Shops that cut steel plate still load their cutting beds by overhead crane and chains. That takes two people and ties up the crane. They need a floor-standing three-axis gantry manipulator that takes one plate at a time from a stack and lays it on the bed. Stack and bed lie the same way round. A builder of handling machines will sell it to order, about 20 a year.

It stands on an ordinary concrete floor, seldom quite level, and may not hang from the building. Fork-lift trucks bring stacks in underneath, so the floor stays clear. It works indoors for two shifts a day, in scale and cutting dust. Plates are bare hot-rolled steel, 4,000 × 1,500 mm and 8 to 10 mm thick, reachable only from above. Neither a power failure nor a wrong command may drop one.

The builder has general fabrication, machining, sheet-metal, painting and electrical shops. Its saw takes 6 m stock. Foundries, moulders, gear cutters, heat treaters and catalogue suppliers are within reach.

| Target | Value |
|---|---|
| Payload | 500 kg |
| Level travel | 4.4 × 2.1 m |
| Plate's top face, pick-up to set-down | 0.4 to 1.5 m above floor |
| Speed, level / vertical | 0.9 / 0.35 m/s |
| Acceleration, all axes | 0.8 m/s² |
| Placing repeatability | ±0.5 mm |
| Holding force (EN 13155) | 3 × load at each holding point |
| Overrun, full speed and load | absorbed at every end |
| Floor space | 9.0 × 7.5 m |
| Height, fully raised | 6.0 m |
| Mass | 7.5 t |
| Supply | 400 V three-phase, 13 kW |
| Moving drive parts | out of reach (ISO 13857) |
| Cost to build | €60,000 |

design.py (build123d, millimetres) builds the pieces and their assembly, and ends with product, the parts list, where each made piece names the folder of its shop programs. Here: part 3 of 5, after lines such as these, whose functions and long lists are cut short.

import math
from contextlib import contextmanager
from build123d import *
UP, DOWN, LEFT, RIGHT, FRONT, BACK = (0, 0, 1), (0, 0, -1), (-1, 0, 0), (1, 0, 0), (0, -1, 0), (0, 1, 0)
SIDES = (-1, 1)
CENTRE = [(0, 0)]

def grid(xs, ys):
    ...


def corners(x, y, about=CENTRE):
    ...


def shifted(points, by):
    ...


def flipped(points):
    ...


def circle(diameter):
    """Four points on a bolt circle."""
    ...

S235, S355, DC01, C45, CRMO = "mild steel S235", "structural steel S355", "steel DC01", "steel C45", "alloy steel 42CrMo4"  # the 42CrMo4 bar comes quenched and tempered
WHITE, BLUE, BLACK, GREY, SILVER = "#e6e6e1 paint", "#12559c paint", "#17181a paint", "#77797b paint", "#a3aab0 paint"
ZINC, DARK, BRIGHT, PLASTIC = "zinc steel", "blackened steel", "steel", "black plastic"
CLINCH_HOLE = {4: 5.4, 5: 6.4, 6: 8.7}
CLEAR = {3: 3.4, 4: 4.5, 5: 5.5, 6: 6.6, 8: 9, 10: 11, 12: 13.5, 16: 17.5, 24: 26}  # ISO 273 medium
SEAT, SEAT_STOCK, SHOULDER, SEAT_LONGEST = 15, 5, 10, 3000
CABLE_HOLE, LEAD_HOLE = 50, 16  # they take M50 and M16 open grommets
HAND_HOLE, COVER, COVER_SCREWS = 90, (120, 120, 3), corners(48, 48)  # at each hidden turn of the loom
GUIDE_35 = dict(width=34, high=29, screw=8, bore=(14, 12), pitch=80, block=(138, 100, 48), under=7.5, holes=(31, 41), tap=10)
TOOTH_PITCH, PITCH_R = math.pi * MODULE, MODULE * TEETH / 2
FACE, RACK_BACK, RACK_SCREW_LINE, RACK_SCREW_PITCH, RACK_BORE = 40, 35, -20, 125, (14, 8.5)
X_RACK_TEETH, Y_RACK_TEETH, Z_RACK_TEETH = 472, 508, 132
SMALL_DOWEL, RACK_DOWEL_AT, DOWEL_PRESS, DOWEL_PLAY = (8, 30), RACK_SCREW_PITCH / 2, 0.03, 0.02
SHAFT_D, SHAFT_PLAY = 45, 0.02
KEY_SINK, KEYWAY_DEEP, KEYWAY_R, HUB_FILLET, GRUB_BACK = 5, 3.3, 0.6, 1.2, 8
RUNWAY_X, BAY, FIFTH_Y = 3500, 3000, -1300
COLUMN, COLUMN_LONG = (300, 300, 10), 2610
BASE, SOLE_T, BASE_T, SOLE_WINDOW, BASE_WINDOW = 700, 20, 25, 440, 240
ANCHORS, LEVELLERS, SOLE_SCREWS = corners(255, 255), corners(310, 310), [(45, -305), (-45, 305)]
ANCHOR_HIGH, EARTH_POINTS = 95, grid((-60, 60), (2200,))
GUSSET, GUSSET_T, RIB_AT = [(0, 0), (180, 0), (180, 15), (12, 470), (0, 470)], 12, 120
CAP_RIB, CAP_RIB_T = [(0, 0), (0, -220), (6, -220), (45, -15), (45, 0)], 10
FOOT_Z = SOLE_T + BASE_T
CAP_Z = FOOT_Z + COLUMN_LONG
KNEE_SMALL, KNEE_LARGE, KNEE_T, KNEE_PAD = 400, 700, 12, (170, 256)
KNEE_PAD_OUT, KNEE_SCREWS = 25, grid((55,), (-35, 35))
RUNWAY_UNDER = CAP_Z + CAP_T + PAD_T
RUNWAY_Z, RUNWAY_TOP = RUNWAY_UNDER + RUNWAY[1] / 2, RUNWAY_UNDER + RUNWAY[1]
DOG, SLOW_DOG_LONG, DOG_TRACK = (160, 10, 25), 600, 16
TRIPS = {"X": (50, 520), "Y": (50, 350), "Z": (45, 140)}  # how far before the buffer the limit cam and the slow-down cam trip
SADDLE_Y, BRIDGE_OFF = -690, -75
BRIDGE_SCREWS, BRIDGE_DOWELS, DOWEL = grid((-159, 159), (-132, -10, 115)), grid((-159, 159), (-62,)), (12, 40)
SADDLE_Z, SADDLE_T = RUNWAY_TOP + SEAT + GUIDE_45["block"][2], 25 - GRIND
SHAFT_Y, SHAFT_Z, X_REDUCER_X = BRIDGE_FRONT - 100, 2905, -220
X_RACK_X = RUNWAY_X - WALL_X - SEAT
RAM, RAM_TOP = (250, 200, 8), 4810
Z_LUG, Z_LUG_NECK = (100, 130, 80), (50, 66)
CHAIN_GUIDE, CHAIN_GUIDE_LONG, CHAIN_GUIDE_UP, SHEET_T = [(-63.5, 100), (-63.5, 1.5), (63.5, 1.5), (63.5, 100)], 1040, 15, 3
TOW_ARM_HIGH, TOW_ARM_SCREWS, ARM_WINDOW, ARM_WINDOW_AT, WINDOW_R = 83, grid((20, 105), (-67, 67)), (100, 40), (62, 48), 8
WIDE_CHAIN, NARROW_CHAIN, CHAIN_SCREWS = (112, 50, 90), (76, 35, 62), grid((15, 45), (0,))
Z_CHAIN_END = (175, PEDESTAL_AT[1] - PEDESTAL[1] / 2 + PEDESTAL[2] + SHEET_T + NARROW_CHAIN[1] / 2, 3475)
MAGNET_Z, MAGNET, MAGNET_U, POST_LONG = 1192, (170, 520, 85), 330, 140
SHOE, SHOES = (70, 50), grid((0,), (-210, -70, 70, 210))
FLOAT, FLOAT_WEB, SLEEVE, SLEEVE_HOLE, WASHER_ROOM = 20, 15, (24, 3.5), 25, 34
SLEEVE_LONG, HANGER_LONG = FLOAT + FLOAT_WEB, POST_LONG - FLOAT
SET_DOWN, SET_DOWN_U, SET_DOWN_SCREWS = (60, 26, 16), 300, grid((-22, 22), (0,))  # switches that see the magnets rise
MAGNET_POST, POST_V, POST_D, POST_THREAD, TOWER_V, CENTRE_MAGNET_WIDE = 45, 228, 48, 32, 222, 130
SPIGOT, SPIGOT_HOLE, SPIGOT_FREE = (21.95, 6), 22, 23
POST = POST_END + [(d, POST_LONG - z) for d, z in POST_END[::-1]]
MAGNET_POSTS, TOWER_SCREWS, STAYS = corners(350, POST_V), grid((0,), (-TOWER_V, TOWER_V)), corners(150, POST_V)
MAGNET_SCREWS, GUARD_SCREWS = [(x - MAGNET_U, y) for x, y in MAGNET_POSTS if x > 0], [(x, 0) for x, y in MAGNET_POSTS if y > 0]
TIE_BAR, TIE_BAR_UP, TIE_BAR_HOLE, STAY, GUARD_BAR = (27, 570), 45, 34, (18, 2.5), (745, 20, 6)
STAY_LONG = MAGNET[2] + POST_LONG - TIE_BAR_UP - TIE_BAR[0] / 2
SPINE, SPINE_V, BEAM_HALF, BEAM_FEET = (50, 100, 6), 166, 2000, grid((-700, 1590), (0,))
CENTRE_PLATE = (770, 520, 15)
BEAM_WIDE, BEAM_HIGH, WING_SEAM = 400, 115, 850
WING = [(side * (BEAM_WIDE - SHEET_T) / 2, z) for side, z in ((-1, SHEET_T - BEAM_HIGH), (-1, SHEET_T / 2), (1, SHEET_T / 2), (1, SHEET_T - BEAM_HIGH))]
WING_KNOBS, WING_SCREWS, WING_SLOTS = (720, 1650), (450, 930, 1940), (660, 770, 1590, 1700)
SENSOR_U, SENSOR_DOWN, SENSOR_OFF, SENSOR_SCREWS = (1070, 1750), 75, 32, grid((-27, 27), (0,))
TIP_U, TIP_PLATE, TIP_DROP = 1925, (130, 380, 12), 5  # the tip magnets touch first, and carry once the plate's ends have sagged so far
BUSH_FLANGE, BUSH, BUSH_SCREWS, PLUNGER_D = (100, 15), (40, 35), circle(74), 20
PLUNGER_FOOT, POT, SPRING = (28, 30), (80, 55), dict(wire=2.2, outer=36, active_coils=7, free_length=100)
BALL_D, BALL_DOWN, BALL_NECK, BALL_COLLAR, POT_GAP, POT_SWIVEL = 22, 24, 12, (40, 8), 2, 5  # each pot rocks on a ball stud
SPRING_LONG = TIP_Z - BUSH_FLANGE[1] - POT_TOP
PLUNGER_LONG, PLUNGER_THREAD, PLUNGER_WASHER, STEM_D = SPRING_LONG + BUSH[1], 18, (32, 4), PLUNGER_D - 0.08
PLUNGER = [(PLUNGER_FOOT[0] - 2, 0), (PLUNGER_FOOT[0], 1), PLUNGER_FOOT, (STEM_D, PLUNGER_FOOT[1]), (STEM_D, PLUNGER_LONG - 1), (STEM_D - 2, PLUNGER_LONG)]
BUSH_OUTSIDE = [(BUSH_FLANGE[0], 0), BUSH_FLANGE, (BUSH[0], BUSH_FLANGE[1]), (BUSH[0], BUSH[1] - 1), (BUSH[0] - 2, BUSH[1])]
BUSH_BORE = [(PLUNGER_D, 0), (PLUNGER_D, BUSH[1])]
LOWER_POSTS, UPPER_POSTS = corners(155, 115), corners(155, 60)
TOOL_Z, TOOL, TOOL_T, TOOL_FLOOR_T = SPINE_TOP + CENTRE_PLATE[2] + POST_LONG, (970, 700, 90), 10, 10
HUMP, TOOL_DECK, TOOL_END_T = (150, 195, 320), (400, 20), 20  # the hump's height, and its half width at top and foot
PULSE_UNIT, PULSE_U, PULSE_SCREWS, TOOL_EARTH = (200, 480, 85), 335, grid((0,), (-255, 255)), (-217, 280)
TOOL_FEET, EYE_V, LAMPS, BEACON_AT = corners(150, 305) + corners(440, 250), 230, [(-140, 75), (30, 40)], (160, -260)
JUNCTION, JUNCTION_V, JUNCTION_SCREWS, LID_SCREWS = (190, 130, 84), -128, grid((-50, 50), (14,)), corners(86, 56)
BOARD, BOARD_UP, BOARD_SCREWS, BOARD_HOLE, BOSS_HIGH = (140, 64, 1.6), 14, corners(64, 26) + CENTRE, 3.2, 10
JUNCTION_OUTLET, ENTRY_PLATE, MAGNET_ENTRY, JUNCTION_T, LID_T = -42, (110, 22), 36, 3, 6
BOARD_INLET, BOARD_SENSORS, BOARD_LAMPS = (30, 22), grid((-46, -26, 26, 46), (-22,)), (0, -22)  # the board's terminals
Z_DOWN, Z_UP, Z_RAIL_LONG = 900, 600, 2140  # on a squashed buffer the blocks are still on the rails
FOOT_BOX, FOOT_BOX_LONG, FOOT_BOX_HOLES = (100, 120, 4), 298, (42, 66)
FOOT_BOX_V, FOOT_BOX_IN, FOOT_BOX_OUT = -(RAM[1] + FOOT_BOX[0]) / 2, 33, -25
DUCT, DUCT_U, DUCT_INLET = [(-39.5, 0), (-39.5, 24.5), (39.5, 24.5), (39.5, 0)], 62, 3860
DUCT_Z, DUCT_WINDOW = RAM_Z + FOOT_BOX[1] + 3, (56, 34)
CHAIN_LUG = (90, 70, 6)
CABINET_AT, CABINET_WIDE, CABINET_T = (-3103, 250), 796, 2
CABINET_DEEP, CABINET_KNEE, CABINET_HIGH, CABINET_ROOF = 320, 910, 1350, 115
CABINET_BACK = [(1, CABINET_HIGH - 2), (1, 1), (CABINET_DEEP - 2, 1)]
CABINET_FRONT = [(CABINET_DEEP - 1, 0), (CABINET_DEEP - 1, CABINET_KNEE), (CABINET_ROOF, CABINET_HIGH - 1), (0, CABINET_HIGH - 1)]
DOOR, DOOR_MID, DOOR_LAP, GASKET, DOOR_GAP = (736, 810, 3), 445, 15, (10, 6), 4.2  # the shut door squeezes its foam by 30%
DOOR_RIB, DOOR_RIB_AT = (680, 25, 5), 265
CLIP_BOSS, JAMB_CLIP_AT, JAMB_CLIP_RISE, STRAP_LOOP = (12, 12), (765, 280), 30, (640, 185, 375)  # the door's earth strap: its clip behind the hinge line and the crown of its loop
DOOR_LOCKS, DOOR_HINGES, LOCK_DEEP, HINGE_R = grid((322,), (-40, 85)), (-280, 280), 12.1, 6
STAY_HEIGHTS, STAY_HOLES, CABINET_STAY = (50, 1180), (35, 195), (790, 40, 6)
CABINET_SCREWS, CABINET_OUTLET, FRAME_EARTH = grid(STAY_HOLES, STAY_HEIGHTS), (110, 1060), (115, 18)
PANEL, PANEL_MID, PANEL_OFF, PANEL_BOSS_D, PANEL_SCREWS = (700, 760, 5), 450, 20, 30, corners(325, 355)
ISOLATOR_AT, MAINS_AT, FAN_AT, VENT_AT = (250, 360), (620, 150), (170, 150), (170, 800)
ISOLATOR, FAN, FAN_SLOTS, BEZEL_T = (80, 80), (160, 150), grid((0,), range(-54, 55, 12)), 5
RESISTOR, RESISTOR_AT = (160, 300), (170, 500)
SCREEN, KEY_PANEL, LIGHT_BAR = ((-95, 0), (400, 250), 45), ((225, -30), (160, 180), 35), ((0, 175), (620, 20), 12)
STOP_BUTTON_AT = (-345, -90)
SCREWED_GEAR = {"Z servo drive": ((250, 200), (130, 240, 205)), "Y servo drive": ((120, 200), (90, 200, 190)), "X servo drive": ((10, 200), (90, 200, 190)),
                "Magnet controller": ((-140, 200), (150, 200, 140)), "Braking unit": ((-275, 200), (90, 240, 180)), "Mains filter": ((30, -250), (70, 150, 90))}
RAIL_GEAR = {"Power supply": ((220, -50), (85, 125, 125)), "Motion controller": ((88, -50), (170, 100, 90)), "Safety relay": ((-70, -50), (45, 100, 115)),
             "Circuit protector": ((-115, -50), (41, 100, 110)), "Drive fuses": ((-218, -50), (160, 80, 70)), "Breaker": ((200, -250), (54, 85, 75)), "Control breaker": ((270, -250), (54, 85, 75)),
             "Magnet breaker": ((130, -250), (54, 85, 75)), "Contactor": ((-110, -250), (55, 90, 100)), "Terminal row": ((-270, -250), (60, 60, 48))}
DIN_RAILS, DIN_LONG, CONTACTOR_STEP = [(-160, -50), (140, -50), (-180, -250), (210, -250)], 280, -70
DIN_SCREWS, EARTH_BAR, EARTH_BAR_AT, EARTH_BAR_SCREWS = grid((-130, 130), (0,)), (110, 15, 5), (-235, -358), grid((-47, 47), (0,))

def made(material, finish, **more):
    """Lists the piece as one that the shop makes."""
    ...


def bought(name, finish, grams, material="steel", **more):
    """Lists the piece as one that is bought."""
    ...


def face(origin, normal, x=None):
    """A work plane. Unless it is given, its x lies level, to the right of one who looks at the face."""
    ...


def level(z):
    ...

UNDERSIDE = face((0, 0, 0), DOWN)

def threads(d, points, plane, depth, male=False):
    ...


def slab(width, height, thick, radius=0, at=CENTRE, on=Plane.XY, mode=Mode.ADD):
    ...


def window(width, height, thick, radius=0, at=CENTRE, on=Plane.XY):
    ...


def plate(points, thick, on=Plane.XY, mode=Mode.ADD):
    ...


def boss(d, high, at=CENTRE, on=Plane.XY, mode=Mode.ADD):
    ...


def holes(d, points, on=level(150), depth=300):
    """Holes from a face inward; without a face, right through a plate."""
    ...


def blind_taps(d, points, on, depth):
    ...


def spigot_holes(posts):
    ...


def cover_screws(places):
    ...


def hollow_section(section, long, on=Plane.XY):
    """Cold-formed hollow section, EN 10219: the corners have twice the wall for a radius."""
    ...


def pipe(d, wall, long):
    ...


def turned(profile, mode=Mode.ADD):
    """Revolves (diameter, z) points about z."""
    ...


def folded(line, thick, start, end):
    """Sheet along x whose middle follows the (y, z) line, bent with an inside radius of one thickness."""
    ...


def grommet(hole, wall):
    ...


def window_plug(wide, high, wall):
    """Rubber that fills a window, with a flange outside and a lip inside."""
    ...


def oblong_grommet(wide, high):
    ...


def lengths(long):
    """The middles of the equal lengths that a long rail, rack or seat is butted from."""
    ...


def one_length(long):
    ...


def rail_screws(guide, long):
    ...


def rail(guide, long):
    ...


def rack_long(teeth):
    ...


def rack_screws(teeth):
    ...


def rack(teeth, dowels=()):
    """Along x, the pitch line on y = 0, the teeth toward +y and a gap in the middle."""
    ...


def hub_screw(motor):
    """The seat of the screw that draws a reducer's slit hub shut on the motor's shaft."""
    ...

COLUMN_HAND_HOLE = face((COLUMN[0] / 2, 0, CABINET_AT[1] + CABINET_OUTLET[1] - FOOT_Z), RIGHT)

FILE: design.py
@made(S235, BLUE)
def make_z_stop_lug():
    """Its head meets most of the buffer's face; the guide blocks slide onto the rails past its neck."""
    (head, out, thick), (neck, under) = Z_LUG, Z_LUG_NECK
    side = [(neck / 2, 0), (neck / 2, under), (head / 2, under), (head / 2, out)]
    with BuildPart() as part:
        plate(side + flipped(side)[::-1], thick)
    return part.part


@made(S235, BLUE, folder="switch_cam")
def make_ram_cam():
    with BuildPart() as part:
        slab(*DOG)
    return part.part


@made(S235, BLUE)
def make_chain_lug():
    with BuildPart() as part:
        slab(*CHAIN_LUG, at=[(CHAIN_LUG[0] / 2, CHAIN_LUG[1] / 2)])
        holes(CLEAR[6], [(Z_CHAIN_END[0] - RAM[0] / 2, x) for x, _ in CHAIN_SCREWS])
    return part.part


@made(S235, BLUE)
def make_cable_duct():
    with BuildPart() as part:
        folded(DUCT, SHEET_T, 0, RAM_TOP - DUCT_Z)
        window(12, 50, 30, 3, grid(range(40, 860, 28), (0,)))
        window(*DUCT_WINDOW, 50, WINDOW_R, [(DUCT_INLET - DUCT_Z, 0)], Plane.XZ)  # cable inlet
    return part.part


@made(S235, BLUE)
def make_foot_box():
    with BuildPart() as part:
        hollow_section(FOOT_BOX, FOOT_BOX_LONG, Plane.YZ.offset(-FOOT_BOX_LONG / 2))
        holes(LEAD_HOLE, grid(FOOT_BOX_HOLES, (FOOT_BOX_IN,)), level(FOOT_BOX[1] / 2), FOOT_BOX[2])
        holes(LEAD_HOLE, grid(FOOT_BOX_HOLES, (FOOT_BOX_OUT,)), level(FOOT_BOX[2] - FOOT_BOX[1] / 2), FOOT_BOX[2])
    return part.part


@made(S235, BLUE)
def make_foot_box_end():
    with BuildPart() as part:
        slab(FOOT_BOX[0] - 2, FOOT_BOX[1] - 2, FOOT_BOX[2], 7)
    return part.part


@bought("open rubber grommet for a 16 hole, 4 wall", "black rubber", 2, "rubber EPDM")
def make_small_grommet():
    with BuildPart() as part:
        grommet(LEAD_HOLE, FOOT_BOX[2])
    return part.part


@bought("rubber edge trim for 3 mm sheet, 85 long", "black rubber", 2, "rubber EPDM")
def make_edge_trim():
    with BuildPart() as part:
        oblong_grommet(*DUCT_WINDOW)
        window(80, 40, 10, at=[(0, -20)], on=level(-6))
    return part.part


@bought("profile rail HGR35, 2140 long", BRIGHT, 13500)
def make_z_rail():
    with BuildPart() as part:
        rail(GUIDE_35, Z_RAIL_LONG)
    return part.part


@bought("ground rack, module 4, quality 6, C45 hardened, 1659 long", DARK, 18000)
def make_z_rack():
    with BuildPart() as part:
        rack(Z_RACK_TEETH, [RACK_DOWEL_AT])
    return part.part


@bought("lifting eye bolt DIN 580 M10", DARK, 110, threads=threads(10, CENTRE, Plane.XY, 14, True))
def make_eye_bolt():
    with BuildPart() as part:
        turned([(0, -14), (10, -14), (10, 0), (25, 0), (25, 5), (16, 10), (0, 10)])
        with Locations(Plane.XZ * Pos(0, 24)):
            Torus(17.5, 5)
    return part.part


# ================================================================ Gripper


@made(C45, DARK)
def make_tool_post():
    with BuildPart() as part:
        turned([(0, POST[0][1]), *POST, (0, POST[-1][1])])
        blind_taps(16, CENTRE, level(POST_LONG + SPIGOT[1]), POST_THREAD)
        blind_taps(16, CENTRE, UNDERSIDE.offset(SPIGOT[1]), POST_THREAD)
    return part.part

@made(S235, BLUE)
def make_tool_cheek():
    half = [(TOOL[0] / 2, 0), (TOOL[0] / 2, TOOL[2]), (HUMP[2], TOOL[2]), (HUMP[1], HUMP[0])]
    with BuildPart() as part:
        with BuildSketch() as outline:
            Polygon(*half, *flipped(half)[::-1], align=None)
            fillet(outline.vertices().filter_by_position(Axis.X, -HUMP[2], HUMP[2]), 60)
        extrude(amount=TOOL_T)
        holes(16, LAMPS)
    return part.part


@made(S235, BLUE)
def make_tool_end():
    with BuildPart() as part:
        slab(TOOL[1] - 2 * TOOL_T, TOOL[2], TOOL_END_T, at=[(0, TOOL[2] / 2)])
        blind_taps(10, grid((-EYE_V, EYE_V), (0,)), face((0, TOOL[2], TOOL_END_T / 2), BACK), 18)
    return part.part


@made(S235, BLUE)
def make_tool_floor():
    with BuildPart() as part:
        slab(TOOL[0] - 2 * TOOL_END_T, TOOL[1] - 2 * TOOL_T, TOOL_FLOOR_T)
        window(200, 480, TOOL_FLOOR_T, 40)
        spigot_holes(LOWER_POSTS)
        holes(WASHER_ROOM, UPPER_POSTS)  # lets the driver through to the deck's screws
        holes(10, TOOL_FEET)
        holes(8, [p for side in SIDES for p in shifted(PULSE_SCREWS, (side * PULSE_U, 0))])
        holes(6, [TOOL_EARTH])
    return part.part


@made(S235, BLUE)
def make_tool_web():
    high = HUMP[0] - TOOL_FLOOR_T - TOOL_DECK[1]
    with BuildPart() as part:
        slab(TOOL[1] - 2 * TOOL_T, high, TOOL_T, at=[(0, high / 2)])
        window(140, 70, TOOL_T, 20, [(0, high / 2)])
    return part.part


@made(S235, BLUE)
def make_tool_deck():
    with BuildPart() as part:
        slab(TOOL_DECK[0], TOOL[1] - 2 * TOOL_T, TOOL_DECK[1])
        holes(125, CENTRE)
        spigot_holes(UPPER_POSTS)
        holes(WASHER_ROOM, LOWER_POSTS)  # lets the driver through to the floor's screws
        holes(10, [BEACON_AT])
        holes(6, shifted(JUNCTION_SCREWS, (0, JUNCTION_V)))
    return part.part


@made(S235, BLUE)
def make_centre_plate():
    with BuildPart() as part:
        slab(*CENTRE_PLATE, 8)
        window(240, 160, CENTRE_PLATE[2], 40)
        spigot_holes(LOWER_POSTS)
        holes(SLEEVE_HOLE, TOWER_SCREWS)
        holes(CLEAR[16], MAGNET_POSTS)
        holes(CLEAR[12], STAYS)
    return part.part


@made(S355, BLACK)
def make_spine():
    top, floor, half = level(SPINE[1] / 2), level(SPINE[2] - SPINE[1] / 2), BEAM_HALF - 10
    with BuildPart() as part:
        hollow_section(SPINE, 2 * half, Plane.YZ.offset(-half))
        holes(6, [(side * x, 0) for side in SIDES for x in WING_KNOBS + WING_SCREWS], top, SPINE[2])
        holes(10, BEAM_FEET, floor, SPINE[2])
        holes(5, shifted(SET_DOWN_SCREWS, (SET_DOWN_U, 0)), floor, SPINE[2])
    return part.part


@made(S235, BLACK)
def make_tip_plate():
    with BuildPart() as part:
        slab(*TIP_PLATE, 6)
        holes(BUSH[0] + 0.5, CENTRE)
        holes(8, BUSH_SCREWS)
    return part.part


def wing(start, end):
    folded(WING, SHEET_T, start + 1, end - 1)
    holes(CLEAR[6], grid([x for x in WING_KNOBS + WING_SCREWS if start < x < end], (-SPINE_V, SPINE_V)))
    window(14, 270, SHEET_T, 6, [(x, 0) for x in WING_SLOTS if start < x < end])


@made(S235, BLUE)
def make_inner_wing():
    with BuildPart() as part:
        wing(CENTRE_PLATE[0] / 2, WING_SEAM)
    return part.part


@made(S235, BLUE)
def make_outer_wing():
    with BuildPart() as part:
        wing(WING_SEAM, BEAM_HALF - 2)
        holes(CLINCH_HOLE[5], [p for x in SENSOR_U for p in shifted(SENSOR_SCREWS, (x, -SENSOR_DOWN))], Plane.XZ.offset(BEAM_WIDE / 2), BEAM_WIDE)
    return part.part


@made(S235, BLUE)
def make_wing_end():
    with BuildPart() as part:
        slab(BEAM_WIDE, BEAM_HIGH, SHEET_T, 6)
    return part.part


@made(S235, WHITE)
def make_magnet_post():
    with BuildPart() as part:
        slab(MAGNET_POST, MAGNET_POST, HANGER_LONG)
        blind_taps(16, CENTRE, level(HANGER_LONG), POST_THREAD)
        blind_taps(16, CENTRE, UNDERSIDE, POST_THREAD)
        blind_taps(6, [(0, POST_LONG / 2 - FLOAT)], Plane.XZ.offset(MAGNET_POST / 2), 14)
    return part.part


@made(C45, DARK)
def make_float_sleeve():
    with BuildPart() as part:
        pipe(*SLEEVE, SLEEVE_LONG)
    return part.part


@made(S235, WHITE)
def make_guard_bar():
    with BuildPart() as part:
        slab(*GUARD_BAR)
        holes(CLEAR[6], GUARD_SCREWS)
    return part.part


@made(S235, WHITE)
def make_tie_bar():
    with BuildPart() as part:
        with BuildSketch(Plane.YZ):
            RegularPolygon(TIE_BAR[0] / 2, 6, major_radius=False)
        extrude(amount=TIE_BAR[1] / 2, both=True)  # catches a magnet whose screws have come loose
        holes(12, [(x, 0) for x, y in STAYS if y > 0])
    return part.part


@made(S235, WHITE)
def make_stay():
    with BuildPart() as part:
        pipe(*STAY, STAY_LONG)
    return part.part


SHOE_THREADS = threads(10, SHOES, UNDERSIDE, 18)


def magnet_body(wide, slot_deep):
    """The body with the threads for its pole shoes, and the slots in which it rises past the tie bars."""
    slab(wide, *MAGNET[1:], 5)
    holes(10, SHOES, UNDERSIDE, 18)
    with BuildSketch(Plane.YZ.offset(-wide / 2)) as slots:
        with Locations(*grid((-POST_V, POST_V), (TIE_BAR_UP - FLOAT / 2,))):
            SlotOverall(TIE_BAR_HOLE + FLOAT, TIE_BAR_HOLE, rotation=90)
    extrude(slots.sketch, slot_deep, mode=Mode.SUBTRACT)


@bought("electro-permanent lifting magnet 520 x 170, 400 V pulses, rated 400 kg, 12 kN tear-off", BLUE, 48000, threads=SHOE_THREADS)
def make_lifting_magnet():
    with BuildPart() as part:
        magnet_body(MAGNET[0], TIE_BAR[1] / 2 - MAGNET_U + MAGNET[0] / 2 + 2)
        holes(SLEEVE_HOLE, MAGNET_SCREWS)
        holes(WASHER_ROOM, MAGNET_SCREWS, level(MAGNET[2] - FLOAT_WEB), MAGNET[2])
    return part.part


@bought("electro-permanent lifting magnet 520 x 130 with hangers, 400 V pulses, rated 300 kg, 9 kN tear-off", BLUE, 42000,
        threads=threads(16, TOWER_SCREWS, level(MAGNET[2] + HANGER_LONG), POST_THREAD) + SHOE_THREADS)
def make_centre_magnet():
    with BuildPart() as part:
        magnet_body(CENTRE_MAGNET_WIDE, CENTRE_MAGNET_WIDE)
        slab(CENTRE_MAGNET_WIDE - 10, 44, HANGER_LONG, 5, TOWER_SCREWS, level(MAGNET[2]))
        holes(16, TOWER_SCREWS, level(MAGNET[2] + HANGER_LONG), POST_THREAD)
    return part.part


@bought("soft iron pole shoe 70 x 50 with an M10 stud", DARK, 1480, threads=threads(10, CENTRE, Plane.XY, 15, True))
def make_pole_shoe():
    d, high = SHOE
    with BuildPart() as part:
        turned([(0, -15), (10, -15), (10, 0), (d, 0), (d, high - 4), (d - 8, high), (0, high)])
    return part.part


@bought("flat inductive safety sensor, 15 mm range, two channels, 24 V 0.5 W", PLASTIC, 70, "PBT-GF30")
def make_set_down_sensor():
    with BuildPart() as part:
        slab(*SET_DOWN, 3)
        holes(CLEAR[5], SET_DOWN_SCREWS)
        holes(10, SET_DOWN_SCREWS, level(SET_DOWN[2]), SET_DOWN[2] / 2)
    return part.part


@made("cast iron", BLACK)
def make_plunger_bush():
    with BuildPart() as part:
        turned([*BUSH_OUTSIDE, *BUSH_BORE[::-1]])
        holes(CLEAR[8], BUSH_SCREWS)
    return part.part


@made(C45, DARK)
def make_plunger():
    with BuildPart() as part:
        turned([(0, 0), *PLUNGER, (0, PLUNGER_LONG)])
        blind_taps(8, CENTRE, level(PLUNGER_LONG), PLUNGER_THREAD)
        blind_taps(10, CENTRE, UNDERSIDE, PLUNGER_THREAD)
    return part.part


@made(S235, ZINC)
def make_plunger_washer():
    with BuildPart() as part:
        boss(*PLUNGER_WASHER)
        holes(CLEAR[8], CENTRE)
    return part.part


@made("spring steel", DARK)
def make_plunger_spring():
    with BuildPart() as part:
        pipe(SPRING["outer"], SPRING["wire"], SPRING_LONG)
    return part.part


POT_MAGNET = "electro-permanent pot magnet 80 x 55 on a ball stud M10, 400 V pulses, 3 kN tear-off"


@bought(POT_MAGNET, BLACK, 1800)
def make_pot_magnet():
    d, top = POT[0], -BALL_COLLAR[1] - POT_GAP
    pole = top - POT[1]
    with BuildPart() as part:
        turned([(0, pole), (d, pole), (d, pole + 14), (d - 8, pole + 18), (d - 8, top - 26), (d, top - 22), (d, top - 6), (d - 12, top), (0, top)])
        holes(BALL_NECK + 4, CENTRE, Plane.XY, BALL_DOWN)
        with Locations((0, 0, -BALL_DOWN)):
            Sphere(BALL_D / 2 + 0.05, mode=Mode.SUBTRACT)
    return part.part


@bought(POT_MAGNET, DARK, 140, threads=threads(10, CENTRE, level(12), 12, True))
def make_ball_stud():
    d, thick = BALL_COLLAR
    with BuildPart() as part:
        turned([(0, -BALL_DOWN), (BALL_NECK, -BALL_DOWN), (BALL_NECK, -thick), (d, -thick), (d, 0), (10, 0), (10, 12), (0, 12)])
        with Locations((0, 0, -BALL_DOWN)):
            Sphere(BALL_D / 2)
    return part.part


@bought("ultrasonic plate sensor with horn, 24 V 1 W", PLASTIC, 180, "PBT-GF30")
def make_plate_sensor():
    with BuildPart() as part:
        turned([(0, -58), (58, -58), (60, -36), (40, -14), (34, 18), (20, 22), (20, 50), (0, 54)])
        slab(70, 22, 4, 4, on=Plane.XZ.offset(-SENSOR_OFF))
        slab(24, 22, SENSOR_OFF, on=Plane.XZ.offset(-SENSOR_OFF))
        holes(CLEAR[5], SENSOR_SCREWS, Plane.XZ.offset(4 - SENSOR_OFF), 4)
    return part.part


@bought("mushroom knob 50 with a steel M6 x 10 stud", PLASTIC, 45, "PA6", threads=threads(6, CENTRE, Plane.XY, 10, True))
def make_knob():
    with BuildPart() as part:
        turned([(0, -10), (6, -10), (6, 0), (44, 0), (44, 6), (26, 12), (26, 30), (50, 36), (50, 52), (36, 60), (0, 60)])
    return part.part


@bought("magnet pulse unit IP65, 400 V 16 A, three channels, two-channel release enable", BLACK, 6000, "aluminium")
def make_pulse_unit():
    with BuildPart() as part:
        slab(*PULSE_UNIT[:2], PULSE_UNIT[2] - 10, 12)
        slab(8, PULSE_UNIT[1] - 40, PULSE_UNIT[2], at=grid(range(-80, 81, 32), (0,)))
        slab(60, PULSE_UNIT[1] + 60, 6, 6)
        holes(CLEAR[8], PULSE_SCREWS)
    return part.part


@bought("pilot lamp 24 V 0.5 W with a white dome, M16", "white plastic", 40, "PC", threads=threads(16, CENTRE, Plane.XY, 14, True))
def make_pilot_lamp():
    with BuildPart() as part:
        turned([(0, -14), (16, -14), (16, 0), (44, 0), (44, 8), (36, 18), (18, 24), (0, 25)])
    return part.part


@bought("signal beacon 24 V 2 W, 50 x 135, M10 stud", "#8fa9cf plastic", 160, "PC", threads=threads(10, CENTRE, Plane.XY, 22, True))
def make_beacon():
    with BuildPart() as part:
        turned([(0, -22), (10, -22), (10, 0), (44, 0), (44, 80), (50, 82), (50, 122), (36, 135), (0, 135)])
    return part.part


@bought("die-cast enclosure 190 x 130 x 90 with a foot, drilled: body", "#c9cbcd paint", 750, "aluminium", threads=threads(4, LID_SCREWS, level(JUNCTION[2]), 12) + threads(3, shifted(BOARD_SCREWS, (0, BOARD_UP)), level(BOSS_HIGH), 8))
def make_junction_box():
    wide, high, deep = JUNCTION
    with BuildPart() as part:
        slab(wide, high, deep, 6)
        window(wide - 2 * JUNCTION_T, high - 2 * JUNCTION_T, deep, 3, on=level(JUNCTION_T))
        boss(14, deep, LID_SCREWS)
        boss(7, BOSS_HIGH, shifted(BOARD_SCREWS, (0, BOARD_UP)))
        slab(130, 5, -26, at=[(0, 2.5 - high / 2)])
        holes(4, LID_SCREWS, level(deep), 12)
        holes(3, shifted(BOARD_SCREWS, (0, BOARD_UP)), level(BOSS_HIGH), 8)
        holes(CLEAR[6], [(x, -y) for x, y in JUNCTION_SCREWS], Plane.XZ.offset(high / 2), 5)
        holes(LEAD_HOLE, grid(FOOT_BOX_HOLES, (JUNCTION_V - FOOT_BOX_V - FOOT_BOX_OUT,)), Plane.XZ.offset(JUNCTION_T - high / 2), JUNCTION_T)
        window(*ENTRY_PLATE, JUNCTION_T, WINDOW_R, [(0, JUNCTION_OUTLET)])
    return part.part


@bought("open rubber grommet for a 16 hole, 3 wall", "black rubber", 2, "rubber EPDM")
def make_box_grommet():
    with BuildPart() as part:
        grommet(LEAD_HOLE, JUNCTION_T)
    return part.part


@bought("membrane grommet 110 x 22 for ten cables", "black rubber", 16, "rubber EPDM")
def make_entry_grommet():
    with BuildPart() as part:
        window_plug(*ENTRY_PLATE, JUNCTION_T)
        holes(4.4, [(x, 0) for x, _ in BOARD_SENSORS])
        holes(10.4, [(MAGNET_ENTRY, 0)])
        window(21, 4.4, 10, 2, on=level(-6))
    return part.part


@bought("die-cast enclosure 190 x 130 x 90: lid", WHITE, 260, "aluminium")
def make_junction_lid():
    with BuildPart() as part:
        slab(*JUNCTION[:2], LID_T, 6)
        window(140, 80, -1.5, 8, on=level(LID_T))
        holes(CLEAR[4], LID_SCREWS)
    return part.part


@made("FR4", "green")
def make_tool_board():
    with BuildPart() as part:
        slab(*BOARD)  # joins the plate sensors and lamps to the tool's signal cable
        holes(BOARD_HOLE, BOARD_SCREWS)
    return part.part


# ================================================================ Cabinet


def desk():
    """The outer face of the cabinet's slope."""
    low, high = (Vector(CABINET_WIDE / 2, *p) for p in CABINET_FRONT[1:3])
    out = (high - low).cross(Vector(RIGHT)).normalized()
    return Plane((low + high) / 2 + out * CABINET_T / 2, LEFT, out)


LIGHT_BARS = [(LIGHT_BAR[0][0], side * LIGHT_BAR[0][1]) for side in SIDES]


@made(DC01, WHITE)
def make_cabinet_back():
    with BuildPart() as part:
        folded(CABINET_BACK, CABINET_T, 0, CABINET_WIDE)
        holes(CLEAR[10], CABINET_SCREWS + [FRAME_EARTH], Plane.XZ, CABINET_T)
        holes(CABLE_HOLE + 10, [CABINET_OUTLET], Plane.XZ, CABINET_T)
        holes(32.4, [MAINS_AT], level(CABINET_T), CABINET_T)  # M32 gland
    return part.part


@made(DC01, WHITE)
def make_cabinet_front():
    with BuildPart() as part:
        folded(CABINET_FRONT, CABINET_T, 0, CABINET_WIDE)
        window(DOOR[0] - 2 * DOOR_LAP, DOOR[1] - 2 * DOOR_LAP, CABINET_T, 2, [(CABINET_WIDE / 2, DOOR_MID)], Plane.XZ.offset(-CABINET_DEEP))
        for places, (wide, high) in (([SCREEN[0]], SCREEN[1]), ([KEY_PANEL[0]], KEY_PANEL[1]), (LIGHT_BARS, LIGHT_BAR[1])):
            window(wide - 39, high - 9, -CABINET_T, 2, places, desk())
            holes(CLINCH_HOLE[4], [p for place in places for p in shifted(bezel_screws(wide, high), place)], desk(), CABINET_T)
        holes(22.4, [STOP_BUTTON_AT], desk(), CABINET_T)  # IEC 60947-5-1 22 mm
    return part.part


def bezel_screws(wide, high):
    return corners(wide / 2 - 9, high / 2 - 12) if high > 40 else grid((9 - wide / 2, wide / 2 - 9), (0,))


def cabinet_side(*units):
    plate([(0, 0), (CABINET_DEEP, 0), (CABINET_DEEP, CABINET_KNEE), (CABINET_ROOF + 1, CABINET_HIGH), (0, CABINET_HIGH)], CABINET_T)
    for place, size in units:
        window(size[0] - 39, size[1] - 9, CABINET_T, 2, [place])
        holes(CLINCH_HOLE[4], shifted(bezel_screws(*size), place))


@made(DC01, WHITE)
def make_cabinet_near_side():
    with BuildPart() as part:
        cabinet_side((ISOLATOR_AT, ISOLATOR))
    return part.part


@made(DC01, WHITE)
def make_cabinet_far_side():
    with BuildPart() as part:
        cabinet_side((FAN_AT, FAN), (VENT_AT, FAN), (RESISTOR_AT, RESISTOR))
    return part.part


@made(S235, WHITE)
def make_cabinet_stay():
    with BuildPart() as part:
        slab(*CABINET_STAY, at=[(-CABINET_WIDE / 2, 0)])  # spreads the screws' load in the back wall
        holes(CLEAR[10], flipped(grid(STAY_HOLES, (0,))))
    return part.part


@made(DC01, WHITE)
def make_cabinet_door():
    with BuildPart() as part:
        slab(*DOOR, 6)
        holes(20.2, DOOR_LOCKS)
    return part.part


@made(S235, WHITE)
def make_door_rib():
    with BuildPart() as part:
        slab(*DOOR_RIB)
        holes(5, CENTRE)  # for the earth strap
    return part.part


@bought("self-adhesive hollow EPDM foam gasket strip 10 x 6, 40 N a metre when squeezed by 30%", "black rubber", 25, "foam")
def make_door_gasket():
    wide, high = DOOR[0] - 6, DOOR[1] - 6
    with BuildPart() as part:
        slab(wide, high, GASKET[1], 12)  # 120 N shut the door; the strip's hollow is not drawn
        window(wide - 2 * GASKET[0], high - 2 * GASKET[0], GASKET[1], 2)
    return part.part


@made(S235, WHITE)
def make_panel_boss():
    with BuildPart() as part:
        boss(PANEL_BOSS_D, PANEL_OFF)
        holes(8, CENTRE)
    return part.part


@made(S235, WHITE)
def make_clip_boss():
    with BuildPart() as part:
        boss(*CLIP_BOSS)  # carries the earth strap's clip inside the hinge jamb
        holes(5, CENTRE)
    return part.part


def gear_screws(size):
    return grid((0,), (-size[1] / 2 - 8, size[1] / 2 + 8))


@made(S235, ZINC)
def make_mounting_panel():
    with BuildPart() as part:
        slab(*PANEL, 6)
        holes(CLEAR[8], PANEL_SCREWS)
        holes(5, [p for place, size in SCREWED_GEAR.values() for p in shifted(gear_screws(size), place)] + [p for place in DIN_RAILS for p in shifted(DIN_SCREWS, place)])
        holes(5, shifted(EARTH_BAR_SCREWS, EARTH_BAR_AT))
    return part.part


@bought("earth terminal bar, six ways, 10 mm2", "brass", 110, "brass")
def make_earth_bar():
    with BuildPart() as part:
        slab(*EARTH_BAR)
        slab(10, 10, 15, at=grid(range(-30, 31, 12), (0,)))
        holes(CLEAR[5], EARTH_BAR_SCREWS)
    return part.part


@bought("top-hat rail EN 60715 35 x 7.5, 280 long", ZINC, 95)
def make_din_rail():
    half = [(13.5, 0), (13.5, 6.5), (17.5, 6.5), (17.5, 7.5), (12.5, 7.5), (12.5, 1)]
    with BuildPart() as part:
        plate(half + flipped(half)[::-1], DIN_LONG, Plane.YZ.offset(-DIN_LONG / 2))
        holes(CLEAR[5], DIN_SCREWS)
    return part.part


def screwed_gear(name):
    """A cabinet unit with a foot plate, cooling slots and a row of sockets."""
    wide, high, deep = size = SCREWED_GEAR[name][1]
    slab(wide, high, deep - 8, 3)
    slab(wide, high + 32, 3, 3)
    slab(wide / 3, high / 6, deep, at=grid((0,), (-high / 3, 0, high / 3)))
    window(3, high - 30, -2, at=grid((-0.4 * wide, -0.3 * wide, 0.3 * wide, 0.4 * wide), (0,)), on=level(deep - 8))
    holes(CLEAR[5], gear_screws(size))


def rail_gear(name):
    """A cabinet unit that clips over a top-hat rail, with a terminal step above and below."""
    wide, high, deep = RAIL_GEAR[name][1]
    half = [(17.5, 7.5), (17.5, 6.5), (17, 6.5), (17.5, 4), (high / 2, 4), (high / 2, 0.7 * deep), (0.3 * high, 0.7 * deep), (0.3 * high, deep)]
    plate(half + flipped(half)[::-1], wide, Plane.YZ.offset(-wide / 2))


@bought("servo drive 400 V 3 kW, 7 A, 21 A peak, EtherCAT, safe stop 1, safely limited speed, brake output (X)", "dark grey plastic", 2700, "PC-ABS V0")
def make_x_servo_drive():
    with BuildPart() as part:
        screwed_gear("X servo drive")
    return part.part


@bought("servo drive 400 V 3 kW, 7 A, 21 A peak, EtherCAT, safe stop 1, safely limited speed, brake output (Y)", "dark grey plastic", 2700, "PC-ABS V0")
def make_y_servo_drive():
    with BuildPart() as part:
        screwed_gear("Y servo drive")
    return part.part


@bought("servo drive 400 V 7.5 kW, 17 A, 42 A peak, EtherCAT, safe stop 1, safely limited speed, lockable torque limit for each direction, brake output", "dark grey plastic", 5200, "PC-ABS V0")
def make_z_servo_drive():
    with BuildPart() as part:
        screwed_gear("Z servo drive")
    return part.part


@bought("electro-permanent magnet controller 400 V 16 A", "grey plastic", 3000, "PC-ABS V0")
def make_magnet_controller():
    with BuildPart() as part:
        screwed_gear("Magnet controller")
    return part.part


@bought("regenerative braking unit 400 V 7.5 kW", "dark grey plastic", 4500, "PC-ABS V0")
def make_braking_unit():
    with BuildPart() as part:
        screwed_gear("Braking unit")
    return part.part


@bought("three-phase mains filter 400 V 36 A", "aluminium", 1200, "aluminium")
def make_mains_filter():
    with BuildPart() as part:
        screwed_gear("Mains filter")
    return part.part


@bought("DIN-rail power supply 400 V to 24 V 10 A", "aluminium", 1100, "PC-ABS V0")
def make_power_supply():
    with BuildPart() as part:
        rail_gear("Power supply")
    return part.part


@bought("DIN-rail EtherCAT motion controller with inputs and outputs, 24 V 20 W", "dark grey plastic", 800, "PC-ABS V0")
def make_motion_controller():
    with BuildPart() as part:
        rail_gear("Motion controller")
    return part.part


@bought("DIN-rail two-channel safety relay with delayed contacts, 24 V 3 W", "yellow plastic", 300, "PC-ABS V0")
def make_safety_relay():
    with BuildPart() as part:
        rail_gear("Safety relay")
    return part.part


@bought("DIN-rail electronic circuit protector 24 V, eight channels of 1 to 4 A", "grey plastic", 250, "PC-ABS V0")
def make_circuit_protector():
    with BuildPart() as part:
        rail_gear("Circuit protector")
    return part.part


@bought("DIN-rail three-pole circuit breaker C32, 400 V", "white plastic", 360, "PA6 V0")
def make_breaker():
    with BuildPart() as part:
        rail_gear("Breaker")
    return part.part


@bought("DIN-rail three-pole circuit breaker C6, 400 V", "white plastic", 360, "PA6 V0")
def make_control_breaker():
    with BuildPart() as part:
        rail_gear("Control breaker")
    return part.part


@bought("DIN-rail three-pole circuit breaker C16, 400 V", "white plastic", 360, "PA6 V0")
def make_magnet_breaker():
    with BuildPart() as part:
        rail_gear("Magnet breaker")
    return part.part


@bought("three DIN-rail three-pole fuse holders 10 x 38, 400 V: gG 10 A, 10 A and 25 A", "white plastic", 600, "PA6 V0")
def make_drive_fuses():
    with BuildPart() as part:
        rail_gear("Drive fuses")
    return part.part


@bought("DIN-rail contactor 400 V 32 A, coil 24 V", "grey plastic", 550, "PA6 V0")
def make_contactor():
    with BuildPart() as part:
        rail_gear("Contactor")
    return part.part


@bought("DIN-rail terminal block, five ways, 10 mm2", "grey plastic", 150, "PA6 V0")
def make_terminal_row():
    with BuildPart() as part:
        rail_gear("Terminal row")
    return part.part


def panel_unit(size, deep):
    """A unit that sits in a cut-out, its bezel screwed to the sheet."""
    slab(*size, BEZEL_T, 4)
    slab(size[0] - 40, size[1] - 10, -deep, 2)
    holes(CLEAR[4], bezel_screws(*size))


@bought("15 inch touch panel, 24 V 20 W", PLASTIC, 2600, "PC-ABS V0")
def make_touch_screen():
    with BuildPart() as part:
        panel_unit(*SCREEN[1:])
        window(SCREEN[1][0] - 50, SCREEN[1][1] - 40, -1, 2, on=level(BEZEL_T))
    return part.part


@bought("machine key panel with jog keys, 24 V 2 W", PLASTIC, 600, "PC-ABS V0")
def make_key_panel():
    with BuildPart() as part:
        panel_unit(*KEY_PANEL[1:])
        slab(24, 24, 3, 4, grid((-36, 0, 36), (-54, -18, 18, 54)), level(BEZEL_T))
    return part.part


@bought("LED status bar, red, 24 V 3 W", "#b8281e plastic", 160, "PC")
def make_light_bar():
    with BuildPart() as part:
        panel_unit(*LIGHT_BAR[1:])
    return part.part


@bought("three-pole isolator switch 400 V 40 A", "#dcdcd8 plastic", 250, "PA6 V0")
def make_isolator():
    with BuildPart() as part:
        panel_unit(ISOLATOR, 60)
        boss(44, 6, on=level(BEZEL_T))
        slab(12, 50, 20, 4, on=level(BEZEL_T))
    return part.part


@bought("filter fan 24 V 12 W, 100 m3/h", "#dcdcd8 plastic", 600, "ABS V0")
def make_filter_fan():
    with BuildPart() as part:
        panel_unit(FAN, 45)
        window(110, 6, -60, at=FAN_SLOTS, on=level(BEZEL_T))
    return part.part


@bought("through-wall braking resistor 40 ohm with its chopper, guard and thermal switch, 15 kJ a stop", "aluminium", 2600, "aluminium")
def make_braking_resistor():
    with BuildPart() as part:
        panel_unit(RESISTOR, 25)
        slab(4, RESISTOR[1] - 50, 40, at=grid(range(-50, 51, 10), (0,)), on=level(BEZEL_T))
    return part.part


@bought("outlet filter for a cabinet", "#dcdcd8 plastic", 200, "ABS V0")
def make_outlet_filter():
    with BuildPart() as part:
        panel_unit(FAN, 20)
        window(110, 6, -60, at=FAN_SLOTS, on=level(BEZEL_T))
    return part.part


def ring_thread(d, start, end, male):
    return [{"male": male, "d": d, "pitch": 1.5, "from": [0, 0, start], "to": [0, 0, end]}]


def ring_nut(d):
    with BuildSketch() as outline:
        RegularPolygon(d / 2 + 3.5, 6, major_radius=False)
        Circle(d / 2, mode=Mode.SUBTRACT)
    extrude(outline.sketch, 5)


@bought("emergency stop button 22 mm, two opening contacts", "#b8281e plastic", 70, "PA6 V0", threads=ring_thread(22, 0, -14, True))
def make_stop_button():
    with BuildPart() as part:
        turned([(0, -45), (20, -45), (20, -14), (22, -14), (22, 0), (30, 0), (30, 8), (20, 10), (20, 18), (38, 20), (38, 27), (26, 32), (0, 33)])
    return part.part


@bought("ring nut M22 x 1.5", PLASTIC, 4, "PA6", threads=ring_thread(22, 0, 5, False))
def make_button_nut():
    with BuildPart() as part:
        ring_nut(22)
    return part.part


@bought("cable gland M32 x 1.5", PLASTIC, 35, "PA6", threads=ring_thread(32, 0, -12, True))
def make_mains_gland():
    with BuildPart() as part:
        turned([(20, -12), (32, -12), (32, 0), (42, 0), (42, 22), (30, 32), (19, 32), (19, 22), (20, 20)])
    return part.part


@bought("lock nut M32 x 1.5", PLASTIC, 6, "PA6", threads=ring_thread(32, 0, 5, False))
def make_gland_nut():
    with BuildPart() as part:
        ring_nut(32)
    return part.part


@bought("quarter-turn cabinet lock with a wing handle", PLASTIC, 40, "zinc", threads=ring_thread(20, 0, -12, True))
def make_lock_housing():
    with BuildPart() as part:
        turned([(10.1, -12), (20, -12), (20, 0), (30, 0), (28, 4), (10.1, 4)])
    return part.part


@bought("quarter-turn cabinet lock with a wing handle", PLASTIC, 60, "zinc", threads=threads(5, CENTRE, face((0, 0, -LOCK_DEEP), DOWN), 10))
def make_lock_cam():
    with BuildPart() as part:
        slab(18, 60, 16, 6, on=level(4.05))
        boss(10, 20, on=level(-LOCK_DEEP))
        holes(5, CENTRE, face((0, 0, -LOCK_DEEP), DOWN), 10)
    return part.part


@bought("cranked cam for a quarter-turn lock", ZINC, 35)
def make_lock_tongue():
    grip = DOOR[2] + DOOR_GAP + CABINET_T
    ramp = [(12, -LOCK_DEEP - 3), (12, -grip - 4.5), (2, -grip)]  # draws the door onto its gasket
    with BuildPart() as part:
        slab(47, 18, -3, at=[(14.5, 0)], on=level(-LOCK_DEEP))
        plate(ramp + flipped(ramp)[::-1], 12, Plane.YZ.offset(38))
        holes(CLEAR[5], CENTRE)
    return part.part


@bought("ring nut M20 x 1.5", ZINC, 8, threads=ring_thread(20, 0, 5, False))
def make_lock_nut():
    with BuildPart() as part:
        ring_nut(20)
    return part.part


@bought("weld-on lift-off hinge 80 long: pin half", WHITE, 60)
def make_hinge_pin_leaf():
    with BuildPart() as part:
        turned([(0, -40), (2 * HINGE_R, -40), (2 * HINGE_R, 0), (6, 0), (6, 28), (4, 30), (0, 30)])
        slab(20, 3, -40, at=[(12, 1.5 - HINGE_R)])
    return part.part


@bought("weld-on lift-off hinge 80 long: eye half", WHITE, 50)
def make_hinge_eye_leaf():
    with BuildPart() as part:
        boss(2 * HINGE_R, 40)
        slab(24, 3, 40, at=[(-14, DOOR_GAP + DOOR[2] + 1.5 - HINGE_R)])
        holes(6.1, CENTRE)
    return part.part


# ================================================================ Standard fasteners


CAP_HEAD = {3: (5.5, 2.5), 4: (7, 3), 5: (8.5, 4), 6: (10, 5), 8: (13, 6), 10: (16, 8), 12: (18, 10), 16: (24, 14)}  # head, key
BUTTON_HEAD = {4: (7.6, 2.2, 2.5), 5: (9.5, 2.75, 3), 6: (10.5, 3.3, 4), 8: (14, 4.4, 5)}  # head, height, key
HEX_HEAD = {10: (16, 6.4), 12: (18, 7.5), 16: (24, 10), 20: (30, 12.5)}  # across flats, height
NUT, CLINCH_NUT = {24: (36, 21.5)}, {4: (7.9, 2), 5: (8.7, 2), 6: (11, 4)}
WASHER = {12: (13, 24, 2.5), 16: (17, 30, 3), 24: (25, 44, 4)}
STANDARDS = {"Cap screw": "ISO4762", "Button screw": "ISO7380", "Hex bolt": "ISO4017", "Set screw": "ISO4026", "Nut": "ISO4032", "Washer": "ISO7089", "Dowel": "ISO2338", "Clinch nut": "CLINCH"}


def hexagon(across, high, z=0, mode=Mode.ADD):
    with BuildSketch(level(z)) as outline:
        RegularPolygon(across / 2, 6, major_radius=False)
    extrude(outline.sketch, high, mode=mode)


def make_cap_screw(d, long):
    head, key = CAP_HEAD[d]
    with BuildPart() as part:
        turned([(0, -long), (d - 1.2, -long), (d, 0.6 - long), (d, 0), (head, 0), (head, 0.9 * d), (head - 0.2 * d, d), (0, d)])
        hexagon(key, -0.55 * d, d, Mode.SUBTRACT)
    return part.part


def make_button_screw(d, long):
    head, high, key = BUTTON_HEAD[d]
    with BuildPart() as part:
        turned([(0, -long), (d - 1.2, -long), (d, 0.6 - long), (d, 0), (head, 0), (head, 0.15 * high), (0.9 * head, 0.45 * high), (1.25 * key, high), (0, high)])
        hexagon(key, -0.6 * high, high, Mode.SUBTRACT)
    return part.part


def make_hex_bolt(d, long):
    with BuildPart() as part:
        hexagon(*HEX_HEAD[d])
        turned([(0, -long), (d - 1.2, -long), (d, 0.6 - long), (d, 0), (0, 0)])
    return part.part


def make_set_screw(d, long):
    with BuildPart() as part:
        turned([(0, -long), (d - 1.2, -long), (d, 0.6 - long), (d, 0), (0, 0)])
        hexagon(d / 2, -d / 2, 0, Mode.SUBTRACT)
    return part.part


def make_nut(d):
    with BuildPart() as part:
        hexagon(*NUT[d])
        holes(d, CENTRE)
    return part.part


def make_clinch_nut(d):
    with BuildPart() as part:
        boss(*CLINCH_NUT[d])
        boss(CLINCH_HOLE[d], -0.9)
        holes(d, CENTRE)
    return part.part


def make_washer(d):
    bore, outside, thick = WASHER[d]
    with BuildPart() as part:
        boss(outside, thick)
        holes(bore, CENTRE)
    return part.part


def dowel(d, long):
    turned([(0, 0), (d - 1, 0), (d, 1.5), (d, long - 1.5), (d - 1, long), (0, long)])


def make_dowel(d, long):
    with BuildPart() as part:
        dowel(d, long)
    return part.part


def diamond_pin(d, long):
    """The second pin of a pair: its upper half is relieved along x, so that the holes' pitch may be out by 0.1."""
    relief = [(d / 16, d / 2), (0.4 * d, 0), (d / 16, -d / 2), (d, -d / 2), (d, d / 2)]
    dowel(d, long)
    for outline in (relief, flipped(relief)):
        plate(outline, long / 2, level(long / 2), Mode.SUBTRACT)


@bought("hardened diamond locating pin 12 x 40, shank m6, head g6", BRIGHT, 28)
def make_diamond_pin():
    with BuildPart() as part:
        diamond_pin(*DOWEL)
    return part.part

@bought("hardened diamond locating pin 8 x 30, shank m6, head g6", BRIGHT, 9)
def make_small_diamond_pin():
    with BuildPart() as part:
        diamond_pin(*SMALL_DOWEL)
    return part.part


# ================================================================ Putting it together, in order

# A weldment is welded, stress relieved, straightened to 3, machined and painted before anything is screwed to it; relief and straightening have no step of their own
# Cap screws are 12.9, and every screw and stud on a moving body is set in medium threadlocker, which is not drawn
PLACES, BODIES, JOINS, STEPS, CARRIER = {}, {"frame": []}, [], [[]], ["frame"]


def spot(place):
    return place.location if isinstance(place, Plane) else place


def way_of(place, way=UP):
    """A direction of a placed piece, in the product."""
    return [round(v, 6) + 0.0 for v in (spot(place) * Pos(way)).position - spot(place).position]


def point_of(place, point=(0, 0, 0)):
    return [round(v, 3) + 0.0 for v in (spot(place) * Pos(point)).position]


def add_copies(name, places, body=None, **joins):
    """Places copies of a piece, each joined to the copies given under a kind of join, and returns their names."""
    names = []
    for place in places if isinstance(places, list) else [places]:
        PLACES.setdefault(name, []).append(spot(place))
        names.append(f"{name}-{len(PLACES[name])}")
    BODIES.setdefault(body or CARRIER[-1], []).extend(names)
    JOINS.extend([copy, other, kind] for kind, others in joins.items() for other in others for copy in names)
    return names


def step(names, way=UP, travel=80, **how):
    STEPS[-1].append({"put": names, **(how or {"from": list(way), "travel": travel})} if STEPS[-1] else {"put": names})
    return names


def put(name, places, way=UP, travel=80, body=None, **joins):
    return step(add_copies(name, places, body, **joins), way, travel)


def fit(name, on, points=CENTRE, z=0, travel=80, body=None, **joins):
    """Copies at points of a face, which come in along its normal."""
    return put(name, [spot(on) * Pos(x, y, z) for x, y in points], way_of(on), travel, body, **joins)


def fit_under(name, on, points=CENTRE, z=0, travel=80, body=None, **joins):
    """The same from the other side."""
    return put(name, [spot(on) * Pos(x, y, z) * Rot(180, 0, 0) for x, y in points], way_of(on, DOWN), travel, body, **joins)


@contextmanager
def group(name, way=UP, travel=200, **how):
    STEPS.append([])
    yield
    steps = STEPS.pop()
    STEPS[-1] += [{"group": name, "steps": steps}, {"put": ["@" + name], **(how or {"from": list(way), "travel": travel})}]


def standing(origin, out, thick):
    """A rib that stands out from a wall, centred on its thickness."""
    return spot(Plane(origin, out, Vector(out).cross(Vector(UP)))) * Pos(0, 0, -thick / 2)


def in_mesh(rack_place, along):
    """The place of a pinion that has rolled so far from the middle of its rack."""
    return spot(rack_place) * Pos(along, PITCH_R) * Rot(0, 0, -90 - math.degrees(along % TOOTH_PITCH / PITCH_R))


def fit_pinion(key, name, shaft, place, body, way=DOWN):
    put(key, place, way_of(place, RIGHT), 40, body)
    put(name, place, way_of(place, way), 100, body)
    fit("Set screw M8x10", place * spot(face((-(shaft["d"] - SHAFT_PLAY) / 2, 0, shaft["long"] - GRUB_BACK), LEFT)), z=10, travel=30, body=body)


def fit_on_washers(d, long, on, points, z=0, travel=0, body=None):
    washers = fit(f"Washer M{d}", on, points, z, travel or 80, body)
    fit(f"Cap screw M{d}x{long}", on, points, z + WASHER[d][2], travel or long + 40, body)
    return washers


def underside(place, z=0):
    return spot(place) * Pos(0, 0, z) * spot(UNDERSIDE)


def fit_covers(on, places):
    fit("Hand hole cover", on, places)
    fit("Button screw M5x10", on, cover_screws(places), COVER[2])


def weld_seats(name, on, long, high, tubes, turn=0):
    """The lengths of a seat under a rail or rack; tubes(start, end) gives the copies that each lies on."""
    for x in lengths(long):
        ends = [point_of(on, (x + side * one_length(long) / 2, 0, 0)) for side in SIDES]
        put(name, spot(on) * Pos(x, 0, -high) * Rot(0, 0, turn), way_of(on), weld=tubes(*ends))


def weld_rack_seats(name, on, teeth, high, tubes):
    weld_seats(name, spot(on) * Pos(0, RACK_SCREW_LINE), rack_long(teeth), high, tubes, 180)


def spliced(first, second, axis, splice):
    return lambda *points: first * any(p[axis] < splice for p in points) + second * any(p[axis] > splice for p in points)


def fit_rail(name, place, guide, long, screw):
    fit(name, place)
    fit(screw, place, rail_screws(guide, long), guide["high"] - guide["bore"][1])


def fit_rack(name, place, teeth):
    fit(name, place)
    fit("Cap screw M8x45", place, rack_screws(teeth), FACE - RACK_BORE[1])


def fit_reducer(axis, place, output, seat):
    parts = [add_copies(f"{axis} reducer {part}", at, body)[0] for part, at, body in (("housing", place, None), ("output", output, f"{axis} pinion"), ("input", seat, f"{axis} rotor"))]
    step(parts, FRONT, 200)


def fit_motor(axis, case, rotor, seat, motor):
    parts = add_copies(case, seat) + add_copies(rotor, seat, f"{axis} rotor", clamp=[f"{axis} reducer input-1"])
    step(parts, way_of(seat))
    fit("Cap screw M{}x{}".format(*motor["screw"]), seat, circle(motor["holes_on"]), motor["flange"], motor["long"] + 170)
    fit("Cap screw M{}x{}".format(*motor["clamp"]), INPUTS[axis] * spot(hub_screw(motor)), travel=100, body=f"{axis} rotor")


def limit_cams(axis, low, high):
    """One on each outer track."""
    inward = TRIPS[axis][0] - DOG[0] / 2
    return [(low + inward, -DOG_TRACK), (high - inward, DOG_TRACK)]


def slowing_cams(axis, low, high, long=SLOW_DOG_LONG):
    """On the middle track, from the braking distance before each limit to beyond the buffer."""
    inward = TRIPS[axis][1] - long / 2
    return [(low + inward, 0), (high - inward, 0)]


def build_column(number, x, y, knees):
    with_cabinet, floor = number == 1, Pos(x, y, 0)
    foot = floor * Pos(0, 0, FOOT_Z) * Rot(0, 0, 90 * (y == FIFTH_Y))
    fit("Anchor stud", floor, ANCHORS)
    put("Sole plate", floor, travel=120)
    with group(f"column {number}"):
        base = fit("Base plate", floor, z=SOLE_T)
        tube = fit("Cabinet column" if with_cabinet else "Column", foot, weld=base)

        def round_column(z, thick, offsets):
            return [standing(Vector(x, y, z) + Vector(out) * COLUMN[0] / 2 + Vector(UP).cross(Vector(out)) * along, out, thick) for out, places in offsets.items() for along in places]

        two, three, four = (-RIB_AT, RIB_AT), (-RIB_AT, 0, RIB_AT), (-RIB_AT, -RIB_AT / 3, RIB_AT / 3, RIB_AT)
        put("Foot gusset", round_column(FOOT_Z, GUSSET_T, {LEFT: (RIB_AT,) if with_cabinet else two, RIGHT: two, FRONT: three, BACK: three}), weld=base + tube)
        ribs = put("Cap rib", round_column(CAP_Z, CAP_RIB_T, {LEFT: two, RIGHT: two, FRONT: four, BACK: four} | {(0, way, 0): two for way, _ in knees}), travel=250, weld=tube)
        fit("Cap plate", floor, z=CAP_Z, weld=tube + ribs)
        for way, leg in knees:
            size, root = "Small" if leg == KNEE_SMALL else "Large", (x, y + way * COLUMN[1] / 2, RUNWAY_UNDER - KNEE_T)
            web = put(f"{size} knee web", standing(root, (0, way, 0), KNEE_T), (0, way, 0), weld=tube)
            flange = put(f"{size} knee flange", standing(root, (0, way, 0), 0) * Pos(leg / 2, -leg / 2) * Rot(0, 0, -135), (0, way, 0), weld=tube + web)
            put("Knee pad", Pos(root) * Rot(0, 0, 90 * way) * Pos(leg + KNEE_PAD_OUT, 0), weld=web + flange)
    fit("Hex bolt M20x50", floor, LEVELLERS, SOLE_T + 50)
    fit("Hex bolt M12x40", floor, SOLE_SCREWS, FOOT_Z, 600)
    fit("Hex bolt M10x12", foot * spot(face((-COLUMN[0] / 2, 0, 0), LEFT)), EARTH_POINTS)
    if with_cabinet:
        fit_covers(foot * spot(COLUMN_HAND_HOLE), CENTRE)
    fit("Washer M24", floor, ANCHORS, FOOT_Z)
    fit("Nut M24", floor, ANCHORS, FOOT_Z + WASHER[24][2])


X_RAILS = {side: Pos(side * RUNWAY_X, 0, RUNWAY_TOP + SEAT) * Rot(0, 0, 90) for side in SIDES}
X_RACKS = {side: Plane((side * X_RACK_X, 0, SHAFT_Z + PITCH_R), (0, side, 0), (-side, 0, 0)) for side in SIDES}
SADDLES = {side: Pos(side * RUNWAY_X, SADDLE_Y, SADDLE_Z) for side in SIDES}
HANDS = {-1: "Left", 1: "Right"}
